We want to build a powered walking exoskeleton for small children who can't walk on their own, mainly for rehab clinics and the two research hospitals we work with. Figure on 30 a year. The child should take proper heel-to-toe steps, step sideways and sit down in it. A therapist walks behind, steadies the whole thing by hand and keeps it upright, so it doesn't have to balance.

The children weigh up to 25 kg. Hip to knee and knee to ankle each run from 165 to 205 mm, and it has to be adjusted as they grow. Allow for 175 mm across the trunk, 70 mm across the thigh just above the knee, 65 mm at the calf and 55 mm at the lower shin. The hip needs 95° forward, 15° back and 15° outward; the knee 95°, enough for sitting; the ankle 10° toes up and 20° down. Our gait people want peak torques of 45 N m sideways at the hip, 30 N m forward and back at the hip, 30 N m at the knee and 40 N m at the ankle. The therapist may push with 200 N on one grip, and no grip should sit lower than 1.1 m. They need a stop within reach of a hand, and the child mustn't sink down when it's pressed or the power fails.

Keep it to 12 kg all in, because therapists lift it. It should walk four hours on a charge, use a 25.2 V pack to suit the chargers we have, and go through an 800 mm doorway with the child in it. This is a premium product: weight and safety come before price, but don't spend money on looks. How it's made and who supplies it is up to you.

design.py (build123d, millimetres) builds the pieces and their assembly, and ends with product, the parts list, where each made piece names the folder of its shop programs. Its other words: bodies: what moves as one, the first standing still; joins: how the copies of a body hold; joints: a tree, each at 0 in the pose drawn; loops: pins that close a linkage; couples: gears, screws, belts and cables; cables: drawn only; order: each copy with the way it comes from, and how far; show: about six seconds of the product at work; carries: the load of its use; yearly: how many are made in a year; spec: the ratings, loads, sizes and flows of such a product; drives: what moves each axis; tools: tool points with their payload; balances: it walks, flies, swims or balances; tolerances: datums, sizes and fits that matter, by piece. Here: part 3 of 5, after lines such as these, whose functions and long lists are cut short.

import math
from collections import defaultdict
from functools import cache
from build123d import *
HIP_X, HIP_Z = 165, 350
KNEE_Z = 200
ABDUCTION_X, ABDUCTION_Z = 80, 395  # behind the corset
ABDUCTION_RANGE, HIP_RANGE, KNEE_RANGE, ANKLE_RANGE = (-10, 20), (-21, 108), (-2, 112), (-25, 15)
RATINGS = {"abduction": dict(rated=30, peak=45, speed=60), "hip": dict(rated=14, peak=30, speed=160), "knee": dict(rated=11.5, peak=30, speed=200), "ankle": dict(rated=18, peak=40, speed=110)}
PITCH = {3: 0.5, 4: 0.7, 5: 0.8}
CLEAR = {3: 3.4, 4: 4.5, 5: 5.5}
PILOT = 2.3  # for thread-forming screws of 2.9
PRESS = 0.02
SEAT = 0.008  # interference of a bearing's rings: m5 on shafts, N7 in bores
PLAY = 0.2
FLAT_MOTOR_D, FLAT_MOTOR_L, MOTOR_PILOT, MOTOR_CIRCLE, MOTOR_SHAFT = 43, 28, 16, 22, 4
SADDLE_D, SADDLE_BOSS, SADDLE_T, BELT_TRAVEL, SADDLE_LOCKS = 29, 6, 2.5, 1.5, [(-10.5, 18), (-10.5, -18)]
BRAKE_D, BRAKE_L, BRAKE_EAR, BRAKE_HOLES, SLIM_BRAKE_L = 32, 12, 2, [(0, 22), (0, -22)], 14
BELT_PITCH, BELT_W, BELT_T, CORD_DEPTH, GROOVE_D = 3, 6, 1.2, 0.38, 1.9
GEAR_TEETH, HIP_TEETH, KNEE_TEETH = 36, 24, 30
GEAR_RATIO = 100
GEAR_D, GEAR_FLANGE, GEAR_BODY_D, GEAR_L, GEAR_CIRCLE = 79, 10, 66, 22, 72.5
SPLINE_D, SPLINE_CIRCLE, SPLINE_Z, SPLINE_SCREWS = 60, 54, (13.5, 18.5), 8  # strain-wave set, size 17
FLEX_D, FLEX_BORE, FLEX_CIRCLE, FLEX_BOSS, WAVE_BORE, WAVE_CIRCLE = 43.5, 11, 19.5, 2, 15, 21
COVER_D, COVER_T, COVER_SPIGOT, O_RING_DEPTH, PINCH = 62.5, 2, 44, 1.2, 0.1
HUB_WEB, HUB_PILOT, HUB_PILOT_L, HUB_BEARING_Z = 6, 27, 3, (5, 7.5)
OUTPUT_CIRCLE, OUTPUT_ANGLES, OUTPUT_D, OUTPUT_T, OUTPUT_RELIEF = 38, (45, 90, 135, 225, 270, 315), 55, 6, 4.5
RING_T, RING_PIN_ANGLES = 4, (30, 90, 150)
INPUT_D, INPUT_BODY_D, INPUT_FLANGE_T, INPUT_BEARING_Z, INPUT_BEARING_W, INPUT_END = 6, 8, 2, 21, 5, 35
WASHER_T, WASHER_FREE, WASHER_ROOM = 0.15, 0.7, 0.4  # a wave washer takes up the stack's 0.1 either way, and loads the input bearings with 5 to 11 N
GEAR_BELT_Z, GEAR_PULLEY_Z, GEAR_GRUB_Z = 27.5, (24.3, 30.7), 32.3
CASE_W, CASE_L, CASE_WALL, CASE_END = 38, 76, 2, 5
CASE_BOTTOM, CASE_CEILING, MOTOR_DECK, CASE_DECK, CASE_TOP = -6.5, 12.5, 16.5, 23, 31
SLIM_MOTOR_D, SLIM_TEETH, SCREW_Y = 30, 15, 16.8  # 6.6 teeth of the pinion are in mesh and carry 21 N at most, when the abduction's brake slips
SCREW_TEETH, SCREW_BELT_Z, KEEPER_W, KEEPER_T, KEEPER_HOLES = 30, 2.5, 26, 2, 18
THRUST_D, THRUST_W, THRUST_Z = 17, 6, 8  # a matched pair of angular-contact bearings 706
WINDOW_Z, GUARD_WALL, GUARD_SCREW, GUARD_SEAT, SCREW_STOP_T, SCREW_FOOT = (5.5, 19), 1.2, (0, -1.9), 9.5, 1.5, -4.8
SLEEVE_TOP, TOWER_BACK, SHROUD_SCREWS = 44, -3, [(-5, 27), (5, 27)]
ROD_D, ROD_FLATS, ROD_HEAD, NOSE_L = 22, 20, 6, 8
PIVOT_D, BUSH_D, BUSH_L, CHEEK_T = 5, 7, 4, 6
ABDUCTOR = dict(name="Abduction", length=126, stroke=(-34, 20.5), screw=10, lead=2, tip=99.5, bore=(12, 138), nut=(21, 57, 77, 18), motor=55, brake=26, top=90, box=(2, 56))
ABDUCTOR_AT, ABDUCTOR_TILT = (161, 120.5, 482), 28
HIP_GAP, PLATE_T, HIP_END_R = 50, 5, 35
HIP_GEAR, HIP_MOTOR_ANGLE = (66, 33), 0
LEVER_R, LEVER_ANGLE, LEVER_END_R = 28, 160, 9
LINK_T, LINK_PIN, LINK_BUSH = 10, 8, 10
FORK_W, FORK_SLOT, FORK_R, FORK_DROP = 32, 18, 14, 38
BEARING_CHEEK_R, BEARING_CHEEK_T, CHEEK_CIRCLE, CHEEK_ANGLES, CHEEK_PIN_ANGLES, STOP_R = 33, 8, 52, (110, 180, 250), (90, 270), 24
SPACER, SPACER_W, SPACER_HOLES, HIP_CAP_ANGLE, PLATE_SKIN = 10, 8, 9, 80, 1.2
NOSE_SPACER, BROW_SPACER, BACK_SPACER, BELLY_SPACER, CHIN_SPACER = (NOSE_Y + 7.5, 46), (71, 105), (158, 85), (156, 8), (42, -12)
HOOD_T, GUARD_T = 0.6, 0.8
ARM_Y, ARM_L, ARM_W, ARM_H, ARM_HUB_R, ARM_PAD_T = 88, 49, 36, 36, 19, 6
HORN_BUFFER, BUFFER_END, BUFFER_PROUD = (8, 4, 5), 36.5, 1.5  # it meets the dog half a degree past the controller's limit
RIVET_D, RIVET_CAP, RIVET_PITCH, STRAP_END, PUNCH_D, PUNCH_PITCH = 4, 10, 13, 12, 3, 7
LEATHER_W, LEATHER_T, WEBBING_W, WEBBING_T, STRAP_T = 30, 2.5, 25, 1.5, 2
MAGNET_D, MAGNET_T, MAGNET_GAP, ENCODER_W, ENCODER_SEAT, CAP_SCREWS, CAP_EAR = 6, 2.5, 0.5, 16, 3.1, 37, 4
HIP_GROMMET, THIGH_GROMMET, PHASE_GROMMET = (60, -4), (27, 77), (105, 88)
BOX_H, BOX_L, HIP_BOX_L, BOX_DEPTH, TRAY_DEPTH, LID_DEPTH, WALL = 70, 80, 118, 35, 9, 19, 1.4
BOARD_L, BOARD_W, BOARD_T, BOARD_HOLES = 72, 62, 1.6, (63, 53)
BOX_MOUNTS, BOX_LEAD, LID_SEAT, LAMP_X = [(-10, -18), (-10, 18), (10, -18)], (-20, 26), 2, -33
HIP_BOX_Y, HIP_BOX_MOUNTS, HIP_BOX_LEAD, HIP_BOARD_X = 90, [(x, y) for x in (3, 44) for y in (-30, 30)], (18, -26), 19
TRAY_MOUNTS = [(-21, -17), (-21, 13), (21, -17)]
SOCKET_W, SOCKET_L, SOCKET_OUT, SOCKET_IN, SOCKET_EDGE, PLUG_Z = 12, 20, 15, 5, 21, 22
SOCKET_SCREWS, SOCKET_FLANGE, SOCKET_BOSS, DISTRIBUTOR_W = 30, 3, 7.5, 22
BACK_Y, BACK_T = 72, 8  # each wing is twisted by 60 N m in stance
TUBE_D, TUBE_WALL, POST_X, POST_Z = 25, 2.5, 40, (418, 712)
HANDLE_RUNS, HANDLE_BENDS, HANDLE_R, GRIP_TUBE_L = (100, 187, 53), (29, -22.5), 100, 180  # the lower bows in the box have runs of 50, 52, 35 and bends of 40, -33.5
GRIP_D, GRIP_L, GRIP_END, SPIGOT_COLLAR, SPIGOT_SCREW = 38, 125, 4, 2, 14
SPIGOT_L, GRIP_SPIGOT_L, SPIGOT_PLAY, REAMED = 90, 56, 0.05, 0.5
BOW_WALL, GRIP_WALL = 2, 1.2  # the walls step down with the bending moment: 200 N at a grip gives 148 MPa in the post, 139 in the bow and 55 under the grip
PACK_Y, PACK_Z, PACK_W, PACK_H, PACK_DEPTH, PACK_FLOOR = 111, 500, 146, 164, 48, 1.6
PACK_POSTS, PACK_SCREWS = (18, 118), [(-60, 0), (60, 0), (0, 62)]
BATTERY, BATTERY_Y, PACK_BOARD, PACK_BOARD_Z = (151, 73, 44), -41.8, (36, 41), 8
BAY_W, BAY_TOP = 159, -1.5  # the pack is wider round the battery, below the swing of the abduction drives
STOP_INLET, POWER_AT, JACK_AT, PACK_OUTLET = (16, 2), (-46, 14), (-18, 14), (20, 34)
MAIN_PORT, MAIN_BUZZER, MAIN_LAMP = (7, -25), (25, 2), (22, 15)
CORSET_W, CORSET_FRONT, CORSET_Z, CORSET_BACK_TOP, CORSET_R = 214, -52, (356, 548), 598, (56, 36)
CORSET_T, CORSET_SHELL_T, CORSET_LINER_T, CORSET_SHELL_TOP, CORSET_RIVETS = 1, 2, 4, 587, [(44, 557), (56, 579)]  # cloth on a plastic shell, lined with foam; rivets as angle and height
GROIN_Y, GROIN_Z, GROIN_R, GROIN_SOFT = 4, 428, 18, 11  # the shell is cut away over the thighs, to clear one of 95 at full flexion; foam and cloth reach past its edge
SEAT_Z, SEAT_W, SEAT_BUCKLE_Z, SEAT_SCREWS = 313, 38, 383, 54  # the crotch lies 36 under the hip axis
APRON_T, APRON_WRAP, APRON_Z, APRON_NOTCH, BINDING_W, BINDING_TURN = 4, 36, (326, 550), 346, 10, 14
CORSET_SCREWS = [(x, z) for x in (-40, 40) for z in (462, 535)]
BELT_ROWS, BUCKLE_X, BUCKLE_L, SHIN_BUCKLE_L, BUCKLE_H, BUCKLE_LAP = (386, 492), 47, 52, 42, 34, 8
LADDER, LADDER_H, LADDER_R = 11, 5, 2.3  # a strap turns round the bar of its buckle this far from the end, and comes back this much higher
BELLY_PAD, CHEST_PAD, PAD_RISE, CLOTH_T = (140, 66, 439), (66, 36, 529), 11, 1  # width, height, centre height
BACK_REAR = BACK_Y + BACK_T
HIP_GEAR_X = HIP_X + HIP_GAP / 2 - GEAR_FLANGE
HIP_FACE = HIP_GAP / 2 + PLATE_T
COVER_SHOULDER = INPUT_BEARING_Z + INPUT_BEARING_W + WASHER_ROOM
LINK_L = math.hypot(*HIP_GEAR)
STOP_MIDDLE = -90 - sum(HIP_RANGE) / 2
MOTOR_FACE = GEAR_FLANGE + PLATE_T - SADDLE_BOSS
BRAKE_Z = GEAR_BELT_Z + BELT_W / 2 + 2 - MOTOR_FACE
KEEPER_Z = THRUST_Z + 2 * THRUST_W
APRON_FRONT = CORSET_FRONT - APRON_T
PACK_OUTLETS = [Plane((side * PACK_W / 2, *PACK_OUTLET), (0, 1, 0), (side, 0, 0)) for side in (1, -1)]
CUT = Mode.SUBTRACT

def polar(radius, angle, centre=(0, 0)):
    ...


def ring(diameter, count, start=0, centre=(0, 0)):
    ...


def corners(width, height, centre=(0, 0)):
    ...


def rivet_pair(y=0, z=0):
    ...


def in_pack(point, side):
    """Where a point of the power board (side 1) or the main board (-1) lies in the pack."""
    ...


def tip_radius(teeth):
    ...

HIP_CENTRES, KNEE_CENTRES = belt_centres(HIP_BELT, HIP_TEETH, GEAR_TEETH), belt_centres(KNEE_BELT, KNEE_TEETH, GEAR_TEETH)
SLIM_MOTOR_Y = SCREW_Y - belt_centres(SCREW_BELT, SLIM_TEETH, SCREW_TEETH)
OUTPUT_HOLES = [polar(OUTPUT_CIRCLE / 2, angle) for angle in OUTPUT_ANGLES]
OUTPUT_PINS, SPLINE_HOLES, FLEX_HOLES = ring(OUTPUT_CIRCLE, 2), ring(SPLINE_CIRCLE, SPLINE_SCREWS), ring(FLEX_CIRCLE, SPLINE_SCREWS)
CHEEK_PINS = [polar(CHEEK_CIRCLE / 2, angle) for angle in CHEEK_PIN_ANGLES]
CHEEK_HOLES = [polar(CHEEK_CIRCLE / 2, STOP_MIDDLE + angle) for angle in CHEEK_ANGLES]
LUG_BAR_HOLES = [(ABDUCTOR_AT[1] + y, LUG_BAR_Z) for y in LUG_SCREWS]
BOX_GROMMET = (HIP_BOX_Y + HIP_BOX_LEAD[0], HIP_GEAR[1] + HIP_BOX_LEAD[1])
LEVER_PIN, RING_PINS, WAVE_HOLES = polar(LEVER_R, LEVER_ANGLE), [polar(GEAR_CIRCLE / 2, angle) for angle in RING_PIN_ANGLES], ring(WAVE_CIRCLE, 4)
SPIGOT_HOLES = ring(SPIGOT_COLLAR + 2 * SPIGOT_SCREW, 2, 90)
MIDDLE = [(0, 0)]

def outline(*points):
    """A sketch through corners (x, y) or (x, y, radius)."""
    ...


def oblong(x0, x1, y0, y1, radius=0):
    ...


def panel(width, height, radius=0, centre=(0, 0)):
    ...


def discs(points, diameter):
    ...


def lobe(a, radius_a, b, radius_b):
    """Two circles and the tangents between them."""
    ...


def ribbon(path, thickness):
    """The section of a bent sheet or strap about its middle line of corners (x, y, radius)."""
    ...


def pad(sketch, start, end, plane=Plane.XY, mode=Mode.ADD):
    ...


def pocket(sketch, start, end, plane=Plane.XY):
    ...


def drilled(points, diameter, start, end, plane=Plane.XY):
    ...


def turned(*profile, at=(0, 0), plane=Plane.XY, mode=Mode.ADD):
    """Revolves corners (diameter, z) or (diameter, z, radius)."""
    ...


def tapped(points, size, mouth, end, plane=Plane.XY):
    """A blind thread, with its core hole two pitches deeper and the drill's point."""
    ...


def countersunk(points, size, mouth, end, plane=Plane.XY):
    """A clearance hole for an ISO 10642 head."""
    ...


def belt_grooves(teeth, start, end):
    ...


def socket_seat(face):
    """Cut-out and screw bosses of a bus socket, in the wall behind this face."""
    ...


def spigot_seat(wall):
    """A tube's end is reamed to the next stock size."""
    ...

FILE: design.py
@cache
def handle_line():
    with BuildLine() as line:
        end, way = Vector(0, 0), Vector(0, 1)
        for run, bend in zip(HANDLE_RUNS, (*HANDLE_BENDS, 0)):
            end = Line(end, end + way * run) @ 1
            if bend:
                chord = way.rotate(Axis.Z, -bend / 2) * (2 * HANDLE_R * math.sin(math.radians(abs(bend) / 2)))
                TangentArc(end, end + chord, tangent=way)
                end, way = end + chord, way.rotate(Axis.Z, -bend)
    return Plane.XZ * line.wire(), Pos(end.X, 0, end.Y) * Rot(0, sum(HANDLE_BENDS), 0)


def make_handle_bow():
    path, end = handle_line()
    with BuildPart() as part:
        with BuildSketch():
            Circle(TUBE_D / 2)
            Circle(TUBE_D / 2 - BOW_WALL, mode=CUT)
        sweep(path=path)
        drilled(MIDDLE, spigot_seat(BOW_WALL), 0, SPIGOT_L / 2)
        drilled(MIDDLE, spigot_seat(BOW_WALL), -GRIP_SPIGOT_L / 2, 0, Plane(end))
        drilled([(0, SPIGOT_SCREW)], CLEAR[4], -TUBE_D, TUBE_D, Plane.YZ)
        drilled([(0, -SPIGOT_SCREW)], CLEAR[4], -TUBE_D, TUBE_D, Plane(end * Plane.YZ.location))
    return part.part


def spigot(length, walls, *bore):
    """Joins two tubes; its collar shows between them."""
    (low, high), half, collar = (spigot_seat(wall) - SPIGOT_PLAY for wall in walls), length / 2, SPIGOT_COLLAR / 2
    turned((low - 2, -half), (low, 1 - half), (low, -collar), (TUBE_D + 1, -collar), (TUBE_D + 1, collar), (high, collar), (high, half - 1), (high - 2, half), *bore)
    drilled(SPIGOT_HOLES, 4, -TUBE_D, TUBE_D, Plane.YZ)


def make_handle_spigot():
    end = [(17, SPIGOT_L / 2), (17, 22), (10, 19.9)]
    with BuildPart() as part:
        spigot(SPIGOT_L, (TUBE_WALL, BOW_WALL), *end, *[(d, -z) for d, z in reversed(end)])
        drilled(SPIGOT_HOLES[1:], 4, -TUBE_D, TUBE_D, Plane.XZ)
    return part.part


def make_grip_spigot():
    end = [(18, GRIP_SPIGOT_L / 2), (18, 20), (14, 18.8)]
    with BuildPart() as part:
        spigot(GRIP_SPIGOT_L, (BOW_WALL, GRIP_WALL), *end, *[(d, -z) for d, z in reversed(end)])
    return part.part


def pack_outline(inset=0):
    upper, lower, end, step = PACK_W / 2 - inset, BAY_W / 2 - inset, PACK_H / 2 - inset, BAY_TOP - inset
    side = [(lower, -end, 3 - inset), (lower, step, 3 - inset), (upper, step), (upper, end, 6 - inset)]
    return outline(*side, *[(-x, *rest) for x, *rest in reversed(side)])


def make_pack_tray():
    posts, foot = corners(*PACK_POSTS), BACK_REAR - PACK_Y
    bosses = [point for side in (1, -1) for point in corners(*reversed(BOARD_HOLES), (side * PACK_BOARD[0], PACK_BOARD[1]))]
    with BuildPart() as part:
        pad(pack_outline(), 0, PACK_FLOOR)
        pad(discs(posts, 12), foot, 0)
        pad(panel(BATTERY[0] + 4, BATTERY[1] + 4, 2, (0, BATTERY_Y)), 0, 14)  # the battery's cradle
        pocket(panel(BATTERY[0] + 0.4, BATTERY[1] + 0.4, 0, (0, BATTERY_Y)), PACK_FLOOR, 14)
        drilled(posts, CLEAR[4], foot, PACK_FLOOR)
        drilled(posts, 8.4, foot + 3, PACK_FLOOR)
        drilled(PACK_SCREWS, 10, PACK_FLOOR, 14)
        drilled([STOP_INLET], 10, 0, PACK_FLOOR)
        pad(discs(bosses + PACK_SCREWS, 7), 0, PACK_BOARD_Z)
        drilled(bosses + PACK_SCREWS, PILOT, 0, PACK_BOARD_Z)
    return part.part


def make_pack_cover():
    roof = PACK_DEPTH - WALL
    with BuildPart() as part:
        pad(pack_outline(), PACK_FLOOR, PACK_DEPTH)
        fillet(part.edges().group_by(Axis.Z)[-1], 2)
        pocket(pack_outline(WALL), 0, roof)
        for x in (-40, 40):  # ribs that hold the battery down
            pad(panel(2, 50, centre=(x, BATTERY_Y)), PACK_FLOOR + BATTERY[2], roof)
        pad(discs(PACK_SCREWS, 8.4), PACK_BOARD_Z, roof)
        drilled(PACK_SCREWS, CLEAR[3], 0, PACK_DEPTH)
        drilled(PACK_SCREWS, 6.2, PACK_BOARD_Z + LID_SEAT, PACK_DEPTH)
        turned((17, roof), (21, roof), (21, PACK_DEPTH + 6, 0.8), (17, PACK_DEPTH + 6, 0.8), at=POWER_AT)  # only a fingertip reaches the power button
        drilled([in_pack(MAIN_LAMP, -1), *ring(8, 5, 90, in_pack(MAIN_BUZZER, -1))], 3, roof, PACK_DEPTH)
        drilled([JACK_AT], 8.2, roof, PACK_DEPTH)
        drilled([POWER_AT], 12.2, roof, PACK_DEPTH)
        for face in PACK_OUTLETS:
            socket_seat(face)
    return part.part


# ---- Corset ----
def waist(out):
    """Half width, front, and front radius of the line that lies this far outside the corset."""
    return CORSET_W / 2 + out, CORSET_FRONT - out, CORSET_R[1] + out


def flank(out, angle, run):
    """The corner and the end of a layer that follows the corset's front round by this angle."""
    half, front, radius = waist(out)
    reach = radius * math.tan(math.radians(angle / 2))
    corner = (half - radius + reach, front)
    return [(*corner, radius), polar(reach + run, angle, corner)]


def both_sides(half_path):
    return [(-x, *rest) for x, *rest in reversed(half_path)] + half_path


def trunk_path(depth):
    """The line that lies this far inside the corset."""
    return both_sides([(CORSET_W / 2 - depth, BACK_Y - depth, CORSET_R[0] - depth), waist(-depth), (30, CORSET_FRONT + depth)])


SHELL_INSIDE = CORSET_T + CORSET_SHELL_T
CORSET_PATH, CORSET_SHELL_PATH, CORSET_LINER_PATH = (trunk_path(depth) for depth in (CORSET_T / 2, CORSET_T + CORSET_SHELL_T / 2, SHELL_INSIDE + CORSET_LINER_T / 2))
CORSET_RIVET_PLANES = [Plane((side * (CORSET_W / 2 - CORSET_R[0]), BACK_Y - CORSET_R[0], z), (0, 0, 1), (*polar(1, 90 - side * (90 - angle)), 0)) for side in (1, -1) for angle, z in CORSET_RIVETS]
APRON_PATH = both_sides(flank(APRON_T / 2, APRON_WRAP, 4))
APRON_ARCH = both_sides([(14, APRON_NOTCH, 12), (36, APRON_Z[0], 50), (68, APRON_Z[0])])
BINDING_PATH = [(-1, 0), (5, 0, 40), polar(9, BINDING_TURN, (5, 0))]
STRAP_WRAP, STRAP_WRAP_R = 25, CORSET_R[0] + WEBBING_T / 2  # the side straps are sewn on behind the cut-out
STRAP_REACH = STRAP_WRAP_R * math.tan(math.radians(STRAP_WRAP / 2))
STRAP_HEEL = ((CORSET_W + WEBBING_T) / 2, BACK_Y - CORSET_R[0] + STRAP_REACH)
SIDE_STRAP_PATH = [(BUCKLE_X + BUCKLE_L / 2 - BUCKLE_LAP, APRON_FRONT - WEBBING_T / 2), ((CORSET_W + WEBBING_T) / 2, APRON_FRONT - WEBBING_T / 2, CORSET_R[1] - 6), (*STRAP_HEEL, STRAP_WRAP_R),
                   polar(STRAP_REACH + 1, 90 + STRAP_WRAP, STRAP_HEEL)]
SEAT_PATH = [(CORSET_FRONT + STRAP_T / 2, 400), (CORSET_FRONT + STRAP_T / 2, 346, 20), (-20, SEAT_Z, 30), (40, SEAT_Z, 40), (BACK_REAR + STRAP_T / 2, 350, 20), (BACK_REAR + STRAP_T / 2, 422)]

def trunk(path, thickness):
    """A layer of the corset with its high back, which falls away under the arms."""
    pad(ribbon(path, thickness), CORSET_Z[0], CORSET_BACK_TOP)
    for side in (1, -1):
        centre = (side * (CORSET_W / 2 - CORSET_R[0]), BACK_Y - CORSET_R[0], 0)
        edge = [(0, CORSET_Z[1]), (14, CORSET_Z[1] + 10), (28, CORSET_Z[1] + 28), (42, CORSET_BACK_TOP - 7), (56, CORSET_BACK_TOP + 1)]
        ways = [Vector(side * math.cos(math.radians(angle)), math.sin(math.radians(angle))) for angle, _ in edge]
        loft([Plane(centre, way, way.cross(Vector(0, 0, 1))) * oblong(CORSET_R[0] - 8, CORSET_R[0] + 4, z, CORSET_BACK_TOP + 10) for way, (_, z) in zip(ways, edge)], mode=CUT)
    pocket(oblong(-CORSET_W, CORSET_W, 2 * CORSET_FRONT, BACK_Y - CORSET_R[0]), CORSET_Z[1], CORSET_BACK_TOP)
    drilled(CORSET_SCREWS, CLEAR[4], -BACK_Y, 0, Plane.XZ)
    for plane in CORSET_RIVET_PLANES:
        drilled(MIDDLE, CLEAR[RIVET_D], 0, CORSET_R[0] + 1, plane)


def groin(beyond):
    pocket(oblong(2 * CORSET_FRONT, GROIN_Y - beyond, KNEE_Z, GROIN_Z - beyond, GROIN_R - beyond), -CORSET_W, CORSET_W, Plane.YZ)


def make_corset():
    with BuildPart() as part:
        trunk(CORSET_PATH, CORSET_T)
        groin(GROIN_SOFT)
    return part.part


def make_corset_shell():  # carries trunk and seat strap to the back plate; its window relieves the spine
    with BuildPart() as part:
        trunk(CORSET_SHELL_PATH, CORSET_SHELL_T)
        groin(0)
        pocket(panel(52, 110, 16, (0, 500)), -BACK_Y, 0, Plane.XZ)
        for side in (1, -1):  # vents
            pocket(panel(26, 84, 10, (side * 57, 488)), 0, -CORSET_FRONT, Plane.XZ)
        pocket(panel(CORSET_W, CORSET_W), CORSET_SHELL_TOP, CORSET_BACK_TOP)
    return part.part


def make_corset_liner():  # the screw heads lie below its face
    with BuildPart() as part:
        pad(ribbon(CORSET_LINER_PATH, CORSET_LINER_T), *CORSET_Z)
        groin(GROIN_SOFT)
        drilled(CORSET_SCREWS, 13, -BACK_Y, 0, Plane.XZ)
    return part.part


def make_apron():
    x, low = APRON_ARCH[-1]
    with BuildPart() as part:
        pad(ribbon(APRON_PATH, APRON_T), *APRON_Z)
        pocket(outline(*APRON_ARCH, (x, low - 5), (-x, low - 5)), 0, -2 * APRON_FRONT, Plane.XZ)
    return part.part


def make_apron_hem():
    with BuildPart() as part:
        pad(outline(*APRON_ARCH, *[(x, z + BINDING_W, *radius) for x, z, *radius in reversed(APRON_ARCH)]), 0, CLOTH_T)
    return part.part


def make_apron_binding():
    half = (APRON_Z[1] - APRON_Z[0]) / 2
    with BuildPart() as part:
        pad(ribbon(BINDING_PATH, CLOTH_T), -half, half)
    return part.part


def pad_cover(width, height):
    """Cloth drawn over a foam pad, with a flat seam all round."""
    def cushion(inset):
        with BuildPart() as body:
            pad(panel(width - 6 - 2 * inset, height - 6 - 2 * inset, 12 - inset), 0, PAD_RISE - inset)
            fillet(body.edges().group_by(Axis.Z)[-1], 7.5 - inset)
            pad(panel(width, height), -inset, CLOTH_T - inset)
            fillet(body.faces().filter_by(Axis.Z).sort_by(Axis.Z)[1].inner_wires()[0].edges(), 1.5 + inset)
        return body.part

    with BuildPart() as part:
        add(cushion(0))
        add(cushion(CLOTH_T), mode=CUT)
    return part.part


def pad_foam(width, height):
    with BuildPart() as part:
        pad(panel(width - 16, height - 16, 8), 0, PAD_RISE - CLOTH_T)
    return part.part


def make_belly_cover():
    return pad_cover(*BELLY_PAD[:2])


def make_belly_foam():
    return pad_foam(*BELLY_PAD[:2])


def make_chest_cover():
    return pad_cover(*CHEST_PAD[:2])


def make_chest_foam():
    return pad_foam(*CHEST_PAD[:2])


def make_side_strap():
    with BuildPart() as part:
        pad(ribbon(SIDE_STRAP_PATH, WEBBING_T), -WEBBING_W / 2, WEBBING_W / 2)
    return part.part


MIDDLE_TURN = BUCKLE_X - BUCKLE_L / 2 + LADDER
MIDDLE_STRAP_PATH = both_sides([(MIDDLE_TURN, APRON_FRONT - WEBBING_T / 2, LADDER_R), (MIDDLE_TURN, APRON_FRONT - WEBBING_T / 2 - LADDER_H, LADDER_R), (0.5, APRON_FRONT - WEBBING_T / 2 - LADDER_H)])


def make_middle_strap():
    """Sewn on at its middle. Each end turns round a buckle's bar and is drawn back to tighten the corset."""
    half = WEBBING_W / 2
    with BuildPart() as part:
        pad(ribbon(MIDDLE_STRAP_PATH, WEBBING_T), -half, half)
        for edge in (1, -1):  # pointed ends
            pocket(outline((0, edge * 2), (14, edge * half), (-14, edge * half)), LADDER_H - APRON_FRONT, 2 * LADDER_H - APRON_FRONT, Plane.XZ)
    return part.part


def make_seat_strap():
    with BuildPart() as part:
        pad(ribbon(SEAT_PATH, STRAP_T), -SEAT_W / 2, SEAT_W / 2)
    return part.part


# ---- Standard parts ----
def hexagon(flats):
    with BuildSketch() as sketch:
        RegularPolygon(flats / 2, 6, major_radius=False)
    return sketch.sketch


def screw_with(size, length, head, key):
    top = head[-1][1]
    with BuildPart() as part:
        turned((0, -length), (0.76 * size, -length), (size, 0.12 * size - length), *head, (0, top))
        pocket(hexagon(key), top - 0.4 * size, top)
    return part.part


def button_screw(size, length):
    return screw_with(size, length, [(size, 0), (1.9 * size, 0), (1.9 * size, 0.08 * size), (1.6 * size, 0.33 * size, 0.6 * size), (0.8 * size, 0.55 * size)], (size + 1) / 2)


def cap_screw(size, length):
    return screw_with(size, length, [(size, 0), (1.5 * size + 1, 0), (1.5 * size + 1, size)], {3: 2.5, 4: 3, 5: 4}[size])


def sunk_screw(size, length):
    return screw_with(size, length, [(size, -0.62 * size), (2.24 * size, 0)], (size + 1) / 2)


def set_screw(size, length):
    return screw_with(size, length, [(size, 0)], size / 2)


def tapping_screw(size, length):
    with BuildPart() as part:
        turned((0, -length), (0.6, -length), (size, 0.8 * size - length), (size, 0), (5.5, 0), (5.5, 1.4), (3.6, 2.4), (0, 2.4))
        pocket(panel(3, 0.6), 1.2, 2.4)
        pocket(panel(0.6, 3), 1.2, 2.4)
    return part.part


def round_part(*profile):
    with BuildPart() as part:
        turned(*profile)
    return part.part


def sleeve(bore, outside, length):
    return round_part((bore, 0), (outside, 0), (outside, length), (bore, length))


def dowel(size, length):
    return round_part((0, 0), (size - 1, 0), (size, 0.5), (size, length - 0.5), (size - 1, length), (0, length))


def pull_dowel():
    """A screw in its tapped end draws it out, to free a drive."""
    return round_part((3, 0), (PIVOT_D, 0), (PIVOT_D, 9.5), (PIVOT_D - 1, 10), (0, 10), (0, 5), (3, 5))


def rivet(grip):
    """The tubular half of a double-cap rivet."""
    return round_part((0, 0.8), (RIVET_CAP - 2, 0.8), (RIVET_CAP, 0), (RIVET_D, 0), (RIVET_D, -grip), (RIVET_D - 1, -grip), (RIVET_D - 1, 0), (0, 0))


def rivet_cap():
    return round_part((0, 0.8), (RIVET_CAP - 2, 0.8), (RIVET_CAP, 0), (RIVET_D - 1, 0), (RIVET_D - 1, -3), (0, -3))


def thin_nut(size, flats):
    height, edge = size / 2, flats / 16
    with BuildPart() as part:
        turned((size, 0), (flats - 0.1, 0), (1.16 * flats, edge), (1.16 * flats, height - edge), (flats - 0.1, height), (size, height))
        pad(hexagon(flats), 0, height, mode=Mode.INTERSECT)
    return part.part


def wave_washer(bore, outside):
    """Three crests on each face, as it sits squeezed from its free height."""
    step, low, high = (bore + outside) / 8, WASHER_T / 2, WASHER_ROOM - WASHER_T / 2
    with BuildPart() as part:
        pad(ribbon([(-3 * step, low), (-2 * step, low, 2), (-1.2 * step, high, 2), (-0.8 * step, high, 2), (0.8 * step, low, 2), (1.2 * step, low, 2), (2 * step, high, 2), (3 * step, high)], WASHER_T), -outside, outside, Plane.XZ)
        turned((bore, -1), (outside, -1), (outside, 1), (bore, 1), mode=Mode.INTERSECT)
    return part.part


def o_ring(bore, cord):
    with BuildPart() as part:
        Torus((bore + cord) / 2, cord / 2)
    return part.part


def inner_ring(bore, outside, width):
    return sleeve(bore, bore + 0.32 * (outside - bore), width)


def outer_ring(bore, outside, width):
    """With its balls and seals, which stand back from both faces."""
    inside, land = bore + 0.32 * (outside - bore) + 0.1, outside - 0.32 * (outside - bore)
    return round_part((inside, 0.3), (land, 0.3), (land, 0), (outside, 0), (outside, width), (land, width), (land, width - 0.3), (inside, width - 0.3))


MOTOR_THREAD, MOTOR_FLAT, PINION_GRUB_Z, GRUB_L = 4.5, 1.7, -7, 4


def motor_face():
    pad(discs(MIDDLE, MOTOR_PILOT), 0, 2)
    drilled(MIDDLE, MOTOR_SHAFT + 0.1, -FLAT_MOTOR_L, 2)
    drilled(ring(MOTOR_CIRCLE, 3), 3, -MOTOR_THREAD, 0)


def flat_stator():
    with BuildPart() as part:
        turned((0, 0), (FLAT_MOTOR_D, 0), (FLAT_MOTOR_D, -9), (16, -9), (16, -12), (36, -12), (36, 3 - FLAT_MOTOR_L), (0, 3 - FLAT_MOTOR_L))
        motor_face()
    return part.part


def rotor(shaft, *body):
    with BuildPart() as part:
        turned((0, shaft), (MOTOR_SHAFT, shaft), *body)
        pocket(oblong(-3, -MOTOR_FLAT, -3, 3), 3, shaft)
    return part.part


def flat_rotor():
    end = -FLAT_MOTOR_L
    return rotor(BRAKE_Z + BRAKE_L - 2, (MOTOR_SHAFT, end + 2), (37, end + 2), (37, -10), (FLAT_MOTOR_D, -10), (FLAT_MOTOR_D, end, 1.5), (0, end))


def slim_stator(drive):
    with BuildPart() as part:
        turned((0, 0), (SLIM_MOTOR_D, 0), (SLIM_MOTOR_D, -drive["motor"], 1.5), (0, -drive["motor"]))
        motor_face()
        drilled(MIDDLE, 15, 9 - drive["motor"], -6)
        drilled(MIDDLE, MOTOR_SHAFT + 0.1, -drive["motor"], 0)
    return part.part


def slim_rotor(drive):
    """With the brake's disc on its tail."""
    end, disc = 9.1 - drive["motor"], -2.1 - drive["motor"]
    return rotor(18, (MOTOR_SHAFT, -6.1), (14, -6.1), (14, end), (MOTOR_SHAFT, end), (MOTOR_SHAFT, disc), (drive["brake"] - 4, disc), (drive["brake"] - 4, disc - 1.8), (0, disc - 1.8))


def slim_brake(drive):
    face, outside = -drive["motor"], drive["brake"]
    return round_part((8, face), (outside, face), (outside, face - SLIM_BRAKE_L, 1), (0, face - SLIM_BRAKE_L), (0, face - 4), (outside - 3, face - 4), (outside - 3, face - 2), (8, face - 2))


def brake_body():
    """Coil, springs and armature, drawn as one and released"""
    with BuildPart() as part:
        pad(lobe(BRAKE_HOLES[0], 4.5, BRAKE_HOLES[1], 4.5), 0, BRAKE_EAR)
        pad(discs(MIDDLE, BRAKE_D), 0, BRAKE_L)
        drilled(MIDDLE, 10, 0, BRAKE_L)
        drilled(MIDDLE, BRAKE_D - 3, BRAKE_EAR, BRAKE_EAR + 2)
        countersunk(BRAKE_HOLES, 3, BRAKE_EAR, 0)
    return part.part


def brake_disc():
    """Its hub floats on the flat of the motor's shaft."""
    low, high, bore = BRAKE_EAR + 0.1, BRAKE_L - 2, MOTOR_SHAFT + PRESS
    with BuildPart() as part:
        turned((bore, low), (BRAKE_D - 4, low), (BRAKE_D - 4, low + 1.8), (8, low + 1.8), (8, high), (bore, high))
        pad(oblong(-3, -MOTOR_FLAT - PRESS / 2, -2, 2), low, high)
    return part.part


def pinion(teeth):
    tip, half = 2 * tip_radius(teeth), BELT_W / 2 + 0.5
    with BuildPart() as part:
        turned((MOTOR_SHAFT, -half - 1), (tip + 5, -half - 1), (tip + 5, -half), (tip, -half), (tip, half), (tip + 5, half), (tip + 5, half + 1), (MOTOR_SHAFT, half + 1))
        turned((MOTOR_SHAFT, -9.5), (13, -9.5), (13, -half - 1), (MOTOR_SHAFT, -half - 1))
        belt_grooves(teeth, -half, half)
        drilled([(0, PINION_GRUB_Z)], 3, -7, 0, Plane.YZ)
    return part.part


def screw_pulley():
    tip, low, high = 2 * tip_radius(SCREW_TEETH), SCREW_BELT_Z - 3.5, SCREW_BELT_Z + 3.5
    with BuildPart() as part:
        turned((6, low), (tip, low), (tip, high), (9, high), (9, THRUST_Z), (6, THRUST_Z))
        belt_grooves(SCREW_TEETH, low, high)
        drilled([(0, SCREW_BELT_Z)], 3, 0, tip, Plane.YZ)
    return part.part


def belt(large, small, centres):
    with BuildPart() as part:
        pad(lobe((0, 0), tip_radius(large) + BELT_T, (centres, 0), tip_radius(small) + BELT_T), -BELT_W / 2, BELT_W / 2)
        pocket(lobe((0, 0), tip_radius(large), (centres, 0), tip_radius(small)), -BELT_W, BELT_W)
    return part.part


def ball_screw(drive):
    with BuildPart() as part:
        turned((0, SCREW_FOOT), (6, SCREW_FOOT), (6, THRUST_Z), (6 + SEAT, THRUST_Z + 0.5), (6 + SEAT, KEEPER_Z), (drive["screw"], KEEPER_Z), (drive["screw"], drive["tip"]), (0, drive["tip"]))
        pocket(oblong(2.5, 4, -3, 3), SCREW_BELT_Z - 2, SCREW_BELT_Z + 2)
        if drive is ABDUCTOR:
            tapped(MIDDLE, 4, drive["tip"], drive["tip"] - 8)
    return part.part


def ball_nut(drive):
    """Its balls run in the body, below the threaded nose."""
    (diameter, start, end, nose), bore, clear = drive["nut"], drive["screw"] + 0.1, drive["bore"][0]
    return round_part((bore, start), (diameter, start), (diameter, end), (nose, end), (nose, end + NOSE_L - 1), (clear, end + NOSE_L - 1), (clear, end), (bore, end))


def circular_spline():
    with BuildPart() as part:
        pad(discs(MIDDLE, SPLINE_D - 0.02), *SPLINE_Z)
        drilled(MIDDLE, FLEX_D + PLAY, *SPLINE_Z)
        drilled(SPLINE_HOLES, 3, *SPLINE_Z)
    return part.part


def flexspline():
    web = HUB_WEB + FLEX_BOSS
    with BuildPart() as part:
        turned((FLEX_BORE, HUB_WEB + 0.3), (FLEX_BORE + 0.6, HUB_WEB), (27, HUB_WEB), (27, web - 0.5), (FLEX_D, web - 0.5), (FLEX_D, SPLINE_Z[1]), (FLEX_D - 1, SPLINE_Z[1]), (FLEX_D - 1, web), (FLEX_BORE, web))
        drilled(FLEX_HOLES, CLEAR[4], HUB_WEB, web)
    return part.part


def wave_generator():
    with BuildPart() as part:
        pad(discs(MIDDLE, FLEX_D - 1.1), *SPLINE_Z)
        drilled(MIDDLE, WAVE_BORE, *SPLINE_Z)
        drilled(WAVE_HOLES, 3, *SPLINE_Z)
    return part.part


def joint_encoder():
    with BuildPart() as part:
        pad(panel(ENCODER_W, ENCODER_W, 1), ENCODER_SEAT - 1, ENCODER_SEAT)
        pad(panel(5, 5), MAGNET_GAP, ENCODER_SEAT)
        pad(panel(8, 5), ENCODER_SEAT, 6.1)
    return part.part


def panel_socket():
    """Two barbs catch behind the wall. Its keyed plug is drawn in one with it"""
    half = SOCKET_W / 2
    with BuildPart() as part:
        pad(panel(SOCKET_W, SOCKET_L), -SOCKET_IN, SOCKET_OUT)
        pad(panel(SOCKET_W + 3, SOCKET_L + 3, 1), 0, 5)
        pad(panel(SOCKET_W + 4, 5), 5, SOCKET_OUT - 2)
        pad(outline((-half - 0.9, -WALL - 0.3), (-half, -SOCKET_IN), (half, -SOCKET_IN), (half + 0.9, -WALL - 0.3)), -3, 3, Plane.XZ)
    return part.part


def bus_socket(width):
    """Screwed to its wall. Each cable has a latching plug of its own; the plugs are drawn in one with it"""
    with BuildPart() as part:
        pad(panel(SOCKET_W, SOCKET_L), -SOCKET_IN, 0)
        pad(panel(SOCKET_SCREWS + 7, SOCKET_L + 3, 6), 0, SOCKET_FLANGE)
        pad(panel(width, SOCKET_L, 1), 0, SOCKET_OUT)
        drilled(ring(SOCKET_SCREWS, 2), CLEAR[3], 0, SOCKET_FLANGE)
        if width > SOCKET_W:
            pocket(oblong(-0.3, 0.3, 0, SOCKET_L), SOCKET_FLANGE + 2, SOCKET_OUT)
            pocket(panel(width, 0.6), SOCKET_FLANGE + 2, SOCKET_OUT)
    return part.part


def grommet(hole):
    return round_part((hole - 4, -5), (hole + 0.1, -5), (hole + 0.1, 0), (hole + 3, 0), (hole + 3, 1), (6, 1), (6, 0), (hole - 4, 0))


def cord_grommet():
    with BuildPart() as part:
        pad(panel(SOCKET_W + 1.1, SOCKET_L + 1.1, 1), -3, 0)
        pad(panel(SOCKET_W + 4, SOCKET_L + 4, 2), 0, 1.5)
        drilled(MIDDLE, 10, -3, 1.5)
    return part.part


def side_buckle(length, strap):  # its two halves are drawn shut, as one
    x, y, top, slot = length / 2, BUCKLE_H / 2, 8, WEBBING_W + 1
    with BuildPart() as part:
        pad(panel(length, BUCKLE_H, 4), 0, top)
        fillet(part.edges().group_by(Axis.Z)[-1], 1.5)
        pocket(panel(BUCKLE_LAP, slot, centre=(x - BUCKLE_LAP / 2, 0)), 0, strap)
        for low, high in ((0, strap), (LADDER_H, top)):
            pocket(panel(LADDER, slot, centre=(LADDER / 2 - x, 0)), low, high)
        for side in (1, -1):
            pocket(panel(2.5, slot, centre=(side * (x - 4), 0)), 0, top)
            pocket(panel(14, 10, 4, (x - 18, side * y)), 5, top)
        pocket(panel(4, slot, centre=(LADDER - x - 0.3, 0)), 0, top)
        pocket(panel(0.8, BUCKLE_H, centre=(16 - x, 0)), 2, top)
    return part.part


def prong_buckle():  # its prong is drawn shut, in one with the frame
    with BuildPart() as part:
        pad(panel(13, LEATHER_W + 5, 2), -2 * LEATHER_T, 1.8)
        pocket(panel(13, LEATHER_W + 0.6), -2 * LEATHER_T, 0)
        pocket(panel(8, LEATHER_W + 0.6), 0, 1.8)
        pad(panel(9, 2.8), 0, 1.8)
        pad(discs(MIDDLE, PUNCH_D - 0.4), -2 * LEATHER_T, 0)
    return part.part


def cam_buckle():  # drawn shut, as one
    with BuildPart() as part:
        pad(lobe((-SEAT_SCREWS / 2, 0), 5, (SEAT_SCREWS / 2, 0), 5), 0, 2)
        pad(panel(SEAT_W + 6, 14, 2), 0, 10)
        pad(panel(SEAT_W - 6, 24, 4, (0, 10)), 8, 10)
        pocket(panel(SEAT_W + 1, 14), 0, STRAP_T)
        drilled(ring(SEAT_SCREWS, 2), CLEAR[4], 0, 2)
    return part.part


def horn_buffer():
    length, thickness, width = HORN_BUFFER
    with BuildPart() as part:
        pad(panel(length, thickness), 0, width)
    return part.part


def lead_clip():
    with BuildPart() as part:
        pad(panel(9, 8, 1), 0, 6)
        pocket(panel(6, 8), 1.5, 5)
    return part.part


def grip():
    ribs = [corner for k in range(1, 7) for corner in ((GRIP_D, 18 * k - 1.2), (GRIP_D - 2, 18 * k), (GRIP_D, 18 * k + 1.2))]
    return round_part((TUBE_D, 0), (GRIP_D, 0, 3), *ribs, (GRIP_D, GRIP_L, 6), (0, GRIP_L), (0, GRIP_L - GRIP_END), (TUBE_D, GRIP_L - GRIP_END))


def battery():
    with BuildPart() as part:
        pad(panel(*BATTERY[:2], 6), 0, BATTERY[2])
    return part.part


def thread(male, size, start, end, pitch=None):
    return {"male": male, "d": size, "pitch": pitch or PITCH[size], "from": list(start), "to": list(end)}


# ---- Putting it together ----
# Every thread in metal is set with medium thread-locker, the push rods on their nuts and the axle nuts too; it also seals the screws that reach a gear's grease.
PLACES, BODIES, JOINS, ORDER = defaultdict(list), defaultdict(list, frame=[]), [], []
JOINTS, LOOPS, COUPLES, DRIVES, TERMINALS = [], [], [], [], {}
HANDS, BRANCHES = {1: "left", -1: "right"}, ("hip", "knee")
X, Y, Z = Vector(1, 0, 0), Vector(0, 1, 0), Vector(0, 0, 1)
HERE = Location()


def facing(origin, z_dir, x_dir=None):
    return Plane(origin=origin, x_dir=x_dir, z_dir=z_dir).location


class Stage:
    """A group that is built on the bench, in its own frame. Side -1 gives the right leg's."""

    def __init__(self, name, side, frame=HERE):
        self.name, self.side, self.frame, self.steps = f"{HANDS[side]} {name}", side, frame, []

    def sub(self, name, frame=HERE):
        return Stage(f"{self.name.partition(' ')[2]} {name}", self.side, self.frame * frame)

    def named(self, body):
        return body if body == "frame" else f"{HANDS[self.side]} {body}"

    def handed(self, piece, side=1):
        return f"{piece} {HANDS[self.side * side]}"

    def point(self, *at):
        x, y, z = (self.frame * Pos(*at)).position
        return Vector(self.side * x, y, z)

    def way(self, along):
        return self.point(*along) - self.point(0, 0, 0)

    def place(self, at, flip="y"):
        """On the right a piece is turned over about its own plane of symmetry, which lies across the axis flip."""
        plane, back = Plane(at), {flip: self.side}
        return facing(self.point(*plane.origin), self.way(plane.z_dir) * back.get("z", 1), self.way(plane.x_dir) * back.get("x", 1))

    def copy(self, piece, body, at=HERE, flip="y"):
        PLACES[piece].append(self.place(at, flip))
        BODIES[self.named(body)].append(name := f"{piece}-{len(PLACES[piece])}")
        return name

    def step(self, names, way=Z, travel=45, **how):
        self.steps.append({"put": names, **(how or ({"from": self.way(way), "travel": travel} if self.steps else {}))})

    def put(self, piece, body, at=HERE, way=Z, travel=45, flip="y", join=None, **how):
        self.step([name := self.copy(piece, body, at, flip)], way, travel, **how)
        if join:
            JOINS.append([name, *join])
        return name

    def unit(self, parts, at=HERE, way=Z, flip="y"):
        self.step(names := [self.copy(piece, body, at, flip) for piece, body in parts], way)
        return names

    def bearing(self, kind, inner_body, outer_body, housing, at, way):
        inner, outer = self.unit([(f"{kind} inner", inner_body), (f"{kind} outer", outer_body)], at, way)
        if housing:
            JOINS.append([outer, housing, "press"])
        return inner

    def screws(self, piece, body, points, level, way=1, plane=Plane.XY, travel=22, **how):
        names = [self.copy(piece, body, facing(plane.from_local_coords((*point, level)), plane.z_dir * way)) for point in points]
        self.step(names, plane.z_dir * way, travel, **how)
        return names

    def take(self, group, way=Z, travel=60):
        ORDER.append({"group": group.name, "steps": group.steps})
        self.step([f"@{group.name}"], way, travel)

    def joint(self, name, on, at=(0, 0, 0), axis=Z, moves=None, kind="hinge", **more):
        sense = self.side if kind == "hinge" else 1
        JOINTS.append({"name": self.named(name), "type": kind, "on": self.named(on), "moves": self.named(moves or name), "at": self.point(*at), "axis": self.way(axis) * sense, **more})

    def couple(self, follows, drive, between, **more):
        COUPLES.append({"follows": self.named(follows), "drive": self.named(drive), "between": between, **more})

    def loop(self, first, second, at, axis):
        LOOPS.append({"between": [self.named(first), self.named(second)], "at": self.point(*at), "axis": self.way(axis)})

    def route(self, body, *points):
        return [(self.named(body), self.point(*point)) for point in points]


def fit_motor(stage, name, kind, body, at, teeth, wall, belt_z, more=()):
    """A motor on a wall, with its pinion on the other side."""
    plane, spins = Plane(at), f"{name} rotor"
    motor = stage.unit([(f"{kind} stator", body), (f"{kind} rotor", spins), *more], at, -plane.z_dir)
    stage.screws(f"Button screw M3x{int(wall) + 4}", body, ring(MOTOR_CIRCLE, 3), wall, 1, plane)
    wheel = stage.put(f"Pinion {teeth}T", spins, at * Pos(0, 0, belt_z), plane.z_dir)
    stage.put("Set screw M3x4", spins, at * facing((-MOTOR_FLAT - GRUB_L, 0, belt_z + PINION_GRUB_Z), -X), -plane.x_dir, 10)
    stage.joint(spins, body, plane.origin)
    DRIVES.append({"joint": stage.named(name), "by": motor[:2], **RATINGS[name], "brake": True})
    return wheel


def fit_gear_drive(stage, name, body, output, joint, face, angle, centres, teeth, clock, dog=None):
    """Gear cartridge, flat motor, belt and brake on a plate; face is the cartridge's output face, dog the angle of its hard stop."""
    turns, flange = f"{name} input", face * Rot(0, 0, dog - 90 if dog else 0)
    out = stage.sub("output", face * Rot(0, 0, clock))
    hub = out.put("Output hub", output)
    out.bearing("Bearing MR85", turns, output, hub, Pos(0, 0, HUB_BEARING_Z[0]), Z)
    for point in OUTPUT_PINS:
        out.put("Dowel 4x10", output, Pos(*point, HUB_WEB - 10), -Z, join=(hub, "press"))
    race, _ = out.unit([("Crossed roller inner", output), ("Crossed roller outer", body)], way=-Z)
    cup = out.put("Flexspline", output)
    out.screws("Cap screw M4x10", output, FLEX_HOLES, HUB_WEB + FLEX_BOSS)

    core = stage.sub("input", face)
    shaft = core.put("Input shaft", turns)
    nose = core.bearing("Bearing 686", turns, body, None, Pos(0, 0, INPUT_BEARING_Z), Z)
    cam = core.put("Wave generator", turns, way=-Z)
    core.screws("Sunk screw M3x6", turns, WAVE_HOLES, SPLINE_Z[1] + INPUT_FLANGE_T)

    gear = stage.sub("cartridge", flange)
    housing = gear.put("Gear housing", body, flip="x")
    for point in RING_PINS if dog else ():
        gear.put("Dowel 4x10", body, Pos(*point, -RING_T), -Z, join=(housing, "press"))
    gear.put("O ring", body, Pos(0, 0, SPLINE_Z[1] + O_RING_DEPTH / 2), -Z)
    gear.put("Circular spline", body, way=-Z)
    gear.screws("Sunk screw M3x8", body, SPLINE_HOLES[::2], GEAR_L)
    gear.take(out, -Z)
    gear.take(core, Z)
    gear.put("Wave washer", body, Pos(0, 0, INPUT_BEARING_Z + INPUT_BEARING_W))
    cover = gear.put("Gear cover", body)
    gear.screws("Sunk screw M3x10", body, SPLINE_HOLES[1::2], GEAR_L + COVER_T)
    gear.put("Lip seal", body, Pos(0, 0, COVER_SHOULDER + 0.2), join=(cover, "press"))
    JOINS.extend([[race, hub, "press"], [nose, shaft, "press"]])

    stage.take(gear, -Z)
    stage.put("Stop ring" if dog else "Bearing ring", body, flange * Pos(0, 0, -RING_T), -Z, flip="x")
    stage.screws("Sunk screw M3x18", body, ring(GEAR_CIRCLE, 6), -RING_T, -1, Plane(flange))
    wheel = stage.put("Gear pulley", turns, face)
    stage.put("Set screw M3x4", turns, face * facing((2.5 + GRUB_L, 0, GEAR_GRUB_Z), X), X, 10)
    line = face * Rot(0, 0, angle)
    seat = line * Pos(centres, 0, MOTOR_FACE) * Rot(0, 0, 180)
    stage.put("Motor saddle", body, seat)
    small = fit_motor(stage, name, "Flat motor", body, seat, teeth, SADDLE_BOSS + SADDLE_T, GEAR_BELT_Z - MOTOR_FACE)
    band = stage.put(f"{name.title()} belt", body, line * Pos(0, 0, GEAR_BELT_Z), in_place="wound")  # endless, slipped over the unflanged pulley
    stage.screws("Button screw M4x8", body, SADDLE_LOCKS, SADDLE_BOSS + SADDLE_T, 1, Plane(seat))
    stage.unit([("Brake body", body), ("Brake disc", f"{name} rotor")], seat * Pos(0, 0, BRAKE_Z))
    stage.screws("Sunk screw M3x8", body, BRAKE_HOLES, BRAKE_Z + BRAKE_EAR, 1, Plane(seat))
    stage.joint(turns, body, face.position)
    stage.couple(turns, joint, [cam, cup], ratio=-GEAR_RATIO, unit=True)
    stage.couple(f"{name} rotor", turns, [small, wheel], belt=band)


def fit_socket(stage, piece, body, at):
    plane = Plane(at)
    stage.put(piece, body, at, plane.z_dir, flip="x")
    stage.screws("Tapping screw 2.9x9.5", body, ring(SOCKET_SCREWS, 2), SOCKET_FLANGE, 1, plane)


def fit_driver(stage, name, body, frame, box, lid, screw="Tapping screw 2.9x9.5", mounts=BOX_MOUNTS, depth=BOX_DEPTH, board_x=0, turn=0):
    plane, top = Plane(frame), frame * Pos(0, 0, depth) * Rot(0, 0, turn)
    tub = stage.put(box, body, frame, plane.z_dir, flip="y" if board_x else "x")
    stage.screws(screw, body, mounts, WALL, 1, plane)
    if box == "Driver box":
        stage.put("Lead socket", body, frame * facing((0, -BOX_H / 2, PLUG_Z), -Y, Z), -plane.y_dir, 8, join=(tub, "snap"))
    stage.put("Driver board", body, top * Pos(board_x, 0, -BOARD_T), plane.z_dir)
    stage.put(lid, body, top, plane.z_dir)
    stage.screws("Tapping screw 2.9x9.5", body, corners(*BOARD_HOLES, (board_x, 0)), depth + LID_SEAT, 1, plane)
    fit_socket(stage, "Bus distributor" if name in BRANCHES else "Bus socket", body, top * Pos(board_x + BOX_L / 2 - SOCKET_EDGE, 0, LID_DEPTH))
    TERMINALS[stage.named(name)] = body, stage.sub("box", frame), stage.sub("board", top * Pos(board_x, 0))


def fit_encoder(stage, name, body, shaft_body, shaft, frame, cap="Encoder cap"):
    plane = Plane(frame)
    stage.put("Encoder magnet", shaft_body, frame * Pos(0, 0, -MAGNET_GAP - MAGNET_T), plane.z_dir, 12, join=(shaft, "glue"))
    head = stage.sub(f"{name} encoder", frame)
    head.put("Joint encoder", body, way=-Z, join=(head.put(cap, body, flip="x"), "glue"))
    stage.take(head, plane.z_dir, 12)
    stage.screws("Button screw M3x8", body, ring(CAP_SCREWS, 2), CAP_EAR, 1, plane, 12)
    TERMINALS[stage.named(f"{name} encoder")] = head.route(body, (0, 2.5, 4.6), (0, 26, 4.6))


def screw_drive(side, drive, frame, on, pushes):
    kind, name = drive["name"], drive["name"].lower()
    stage, body, spins, slides = Stage(f"{name} drive", side, frame), f"{name} case", f"{name} screw", f"{name} rod"
    line = Pos(0, SCREW_Y, 0)
    stage.joint(body, on, axis=Y)
    stage.joint(spins, body, line.position)
    stage.joint(slides, body, line.position, kind="slide", range=drive["stroke"])
    stage.loop(slides, pushes, (0, SCREW_Y, drive["length"]), Y)

    case = stage.put("Drive case", body, flip="x")
    for end in (Y, -Y):
        stage.put("Pivot bush", body, facing(end * (CASE_L / 2 - BUSH_L), end), end, join=(case, "press"))
    races = [stage.bearing("Bearing 706", spins, body, None, line * Pos(0, 0, z), Z) for z in (THRUST_Z, THRUST_Z + THRUST_W)]
    stage.put("Bearing keeper", body, line * Pos(0, 0, KEEPER_Z))
    stage.screws("Sunk screw M3x8", body, corners(KEEPER_HOLES, KEEPER_HOLES, (0, SCREW_Y)), KEEPER_Z + KEEPER_T)
    screw, nut = stage.unit([(f"{kind} ball screw", spins), (f"{kind} ball nut", slides)], line)
    JOINS.extend([race, screw, "press"] for race in races)
    wheel = stage.put("Screw pulley", spins, line, -Z)
    stage.put("Thin nut M6", spins, line * facing((0, 0, SCREW_BELT_Z - 3.5), -Z), -Z)
    stage.put("Set screw M3x4", spins, line * facing((2.5 + GRUB_L, 0, SCREW_BELT_Z), X), X, 25)
    small = fit_motor(stage, name, f"{kind} motor", body, facing((0, SLIM_MOTOR_Y, MOTOR_DECK), -Z, Y), SLIM_TEETH, MOTOR_DECK - CASE_CEILING, MOTOR_DECK - SCREW_BELT_Z,
                      [(f"{kind} motor brake", body)])
    band = stage.put(f"{kind} belt", body, facing((0, SCREW_Y, SCREW_BELT_Z), Z, -Y), in_place="wound")  # endless, slipped over the unflanged pulley
    stage.put("Belt guard", body, way=-Z, flip="x")
    stage.screws("Button screw M3x8", body, [GUARD_SCREW], GUARD_SEAT, -1)
    if drive is ABDUCTOR:
        stage.put("Screw stop", spins, line * Pos(0, 0, drive["tip"]))
        stage.screws("Button screw M4x8", spins, [(0, SCREW_Y)], drive["tip"] + SCREW_STOP_T)
    stage.put("Motor shroud" if drive is ABDUCTOR else "Ankle shroud", body, travel=120, flip="x")
    stage.screws("Button screw M3x6", body, SHROUD_SCREWS, -CASE_L / 2, -1, Plane.XZ)
    rod = stage.put(f"{kind} rod", slides, line)
    for end in (Y, -Y):
        stage.put("Pivot bush", slides, line * facing(end * (ROD_FLATS / 2 - BUSH_L) + Z * drive["length"], end), end, 10, join=(rod, "press"))
    seat = facing((CASE_W / 2, *drive["box"]), X, Y)
    if drive is ABDUCTOR:
        fit_driver(stage, name, body, seat, "Driver box", "Magenta lid")
    else:
        fit_driver(stage, name, body, seat, "Ankle tray", "Driver lid", mounts=TRAY_MOUNTS, depth=TRAY_DEPTH, turn=180)
    stage.couple(spins, slides, [screw, nut], ratio=-side * 360 / drive["lead"], unit=True)
    stage.couple(f"{name} rotor", spins, [small, wheel], belt=band)
    return stage


def sideways(x, z, y=0):
    """A frame whose x runs backward, y up and z outward."""
    return facing((x, y, z), X, Y)


def fit_cheek(stage, out):
    """The cheek with one hip bearing, on the outer plate (out 1) or the inner one (-1)."""
    group = stage.sub("cheek", facing(Z * out * (HIP_GAP / 2 - BEARING_CHEEK_T), Z * out, (*polar(1, STOP_MIDDLE), 0)))
    cheek = group.put("Bearing cheek", "hip block")
    race = group.bearing("Bearing 6804", "thigh", "hip block", cheek, Pos(0, 0, 1), Z)
    for point in CHEEK_PINS:
        group.put("Dowel 4x10", "hip block", Pos(*point, BEARING_CHEEK_T + PLATE_T - 10), join=(cheek, "press"))
    stage.take(group, Z * -out)
    stage.screws("Button screw M3x12", "hip block", CHEEK_HOLES, out * HIP_FACE, out)
    return race

def hip_block(side):
    stage, body = Stage("hip", side, sideways(HIP_X, HIP_Z)), "hip block"
    face, crank_pin = Pos(*HIP_GEAR, HIP_GEAR_X - HIP_X), polar(LEVER_R, LEVER_ANGLE, HIP_GEAR)
    stage.joint("abduction", "frame", (ARM_Y + ARM_L / 2, ABDUCTION_Z - HIP_Z, ABDUCTION_X - HIP_X), -X, body, range=ABDUCTION_RANGE,
                after={f"{HANDS[-side]} abduction": -ABDUCTION_RANGE[0]})  # a leg swings right in only when the other has stepped out
    stage.joint("hip", body, axis=-Z, moves="thigh", range=HIP_RANGE)
    stage.joint("hip crank", body, (*HIP_GEAR, 0))
    stage.joint("hip link", "thigh", (*LEVER_PIN, 0))
    stage.loop("hip link", "hip crank", (*crank_pin, 0), Z)

    plate = stage.put(stage.handed("Hip outer plate"), body, Pos(0, 0, HIP_FACE - PLATE_T / 2))
    for piece, point in (("Grommet", BOX_GROMMET), ("Phase grommet", PHASE_GROMMET)):
        stage.put(piece, body, facing((*point, HIP_GAP / 2), -Z), -Z, join=(plate, "press"))
    fit_gear_drive(stage, "hip", body, "hip crank", "hip crank", face, HIP_MOTOR_ANGLE, HIP_CENTRES, HIP_TEETH, LEVER_ANGLE)
    crank = stage.put("Hip crank", "hip crank", face * Rot(0, 0, LEVER_ANGLE), -Z)
    stage.screws("Button screw M4x12", "hip crank", OUTPUT_HOLES, -OUTPUT_T, -1, Plane(face * Rot(0, 0, LEVER_ANGLE)))
    races = [fit_cheek(stage, 1)]

    yoke = stage.sub("fork")
    fork = yoke.put(yoke.handed("Thigh fork"), "thigh")
    stubs = [yoke.put("Hip stub", "thigh", facing((0, 0, 0), end), end, join=(fork, "press")) for end in (Z, -Z)]
    yoke.put("Dowel 5x45", "thigh", Pos(0, -STOP_R, -22.5), join=(fork, "press"))
    stage.take(yoke, -Z)

    rod = stage.sub("link", facing((*LEVER_PIN, 0), Z, (*HIP_GEAR, 0)))
    link = rod.put("Hip link", "hip link")
    for x in (0, LINK_L):
        rod.put("Link bush", "hip link", Pos(x, 0, -LINK_T / 2), join=(link, "press"))
    stage.take(rod, Vector(*polar(1, LEVER_ANGLE - 30)))
    for end in (Z, -Z):
        stage.put("Link spacer", "thigh", Pos(*LEVER_PIN) * facing(end * (FORK_SLOT / 2), -end), -X)
    stage.put("Dowel 8x32", "thigh", Pos(*LEVER_PIN, -FORK_W / 2), -Z, join=(fork, "press"))
    stage.put("Dowel 8x20", "hip crank", Pos(*crank_pin, -10), -Z, join=(crank, "press"))

    stage.put("Lug bar", body, stage.frame.inverse() * Pos(*ABDUCTOR_AT), Y)
    stage.put("Hip spacer", body, Pos(*BELLY_SPACER), X)
    covers = stage.sub("covers")

    def screw_to(point, angle, sheet):
        covers.screws("Button screw M3x5", body, ring(2 * SPACER_HOLES, 2, 90), SPACER / 2 + sheet, 1, Plane(Pos(*point) * Rot(0, 0, angle) * Plane.XZ.location), 10)

    covers.put(covers.handed("Crank guard"), body)
    for point in (NOSE_SPACER, CHIN_SPACER):
        covers.put("Hip spacer", body, Pos(*point), travel=60, flip="z")
        screw_to(point, 180, GUARD_T)
    for piece, sheet, near, far, angle in (("Hip hood", HOOD_T, NOSE_SPACER, BROW_SPACER, 180), ("Hip belly", GUARD_T, CHIN_SPACER, BACK_SPACER, 90)):
        covers.put(piece, body, travel=60, flip="z")
        screw_to(near, 0, sheet)
        covers.put("Hip spacer", body, Pos(*far) * Rot(0, 0, angle), travel=60, flip="z")
        screw_to(far, angle, sheet)
    screw_to(BROW_SPACER, 0, GUARD_T)
    stage.take(covers, -Z)
    ties = [NOSE_SPACER, BROW_SPACER, BACK_SPACER, BELLY_SPACER, CHIN_SPACER, *LUG_BAR_HOLES]
    stage.screws("Button screw M4x12", body, ties, HIP_FACE)

    wall = stage.sub("inner wall")
    plate = wall.put(wall.handed("Hip inner plate"), body, Pos(0, 0, PLATE_T / 2 - HIP_FACE))
    wall.put("Grommet", body, facing((*HIP_GROMMET, -HIP_FACE), -Z), -Z, join=(plate, "press"))
    races.append(fit_cheek(wall, -1))
    stage.take(wall, -Z)
    stage.screws("Button screw M4x12", body, ties, -HIP_FACE, -1)
    JOINS.extend([race, stub, "press"] for race, stub in zip(races, stubs))
    fit_encoder(stage, "hip", body, "thigh", stubs[1], facing(Z * -HIP_FACE, -Z, (*polar(1, HIP_CAP_ANGLE), 0)))
    fit_driver(stage, "hip", body, Pos(HIP_BOX_Y, HIP_GEAR[1], HIP_FACE), "Hip box", "Hip lid", "Button screw M3x6", HIP_BOX_MOUNTS, board_x=HIP_BOARD_X)
    return stage


def set_rivets(stage, body, plane, points, grip):
    """Double-cap rivets through what lies behind this plane."""
    posts = stage.screws(f"Cap rivet 4x{grip:g}", body, points, 0, 1, plane, 12)
    JOINS.extend([post, cap, "crimp"] for post, cap in zip(posts, stage.screws("Rivet cap", body, points, -grip, -1, plane, 12)))


def rivet_on(stage, body, frame, x, grip):
    """Two rivets through a strap's end and a cuff whose outside lies at x."""
    set_rivets(stage, body, Plane(frame * facing(X * x, X * x, Y)), rivet_pair(), grip)
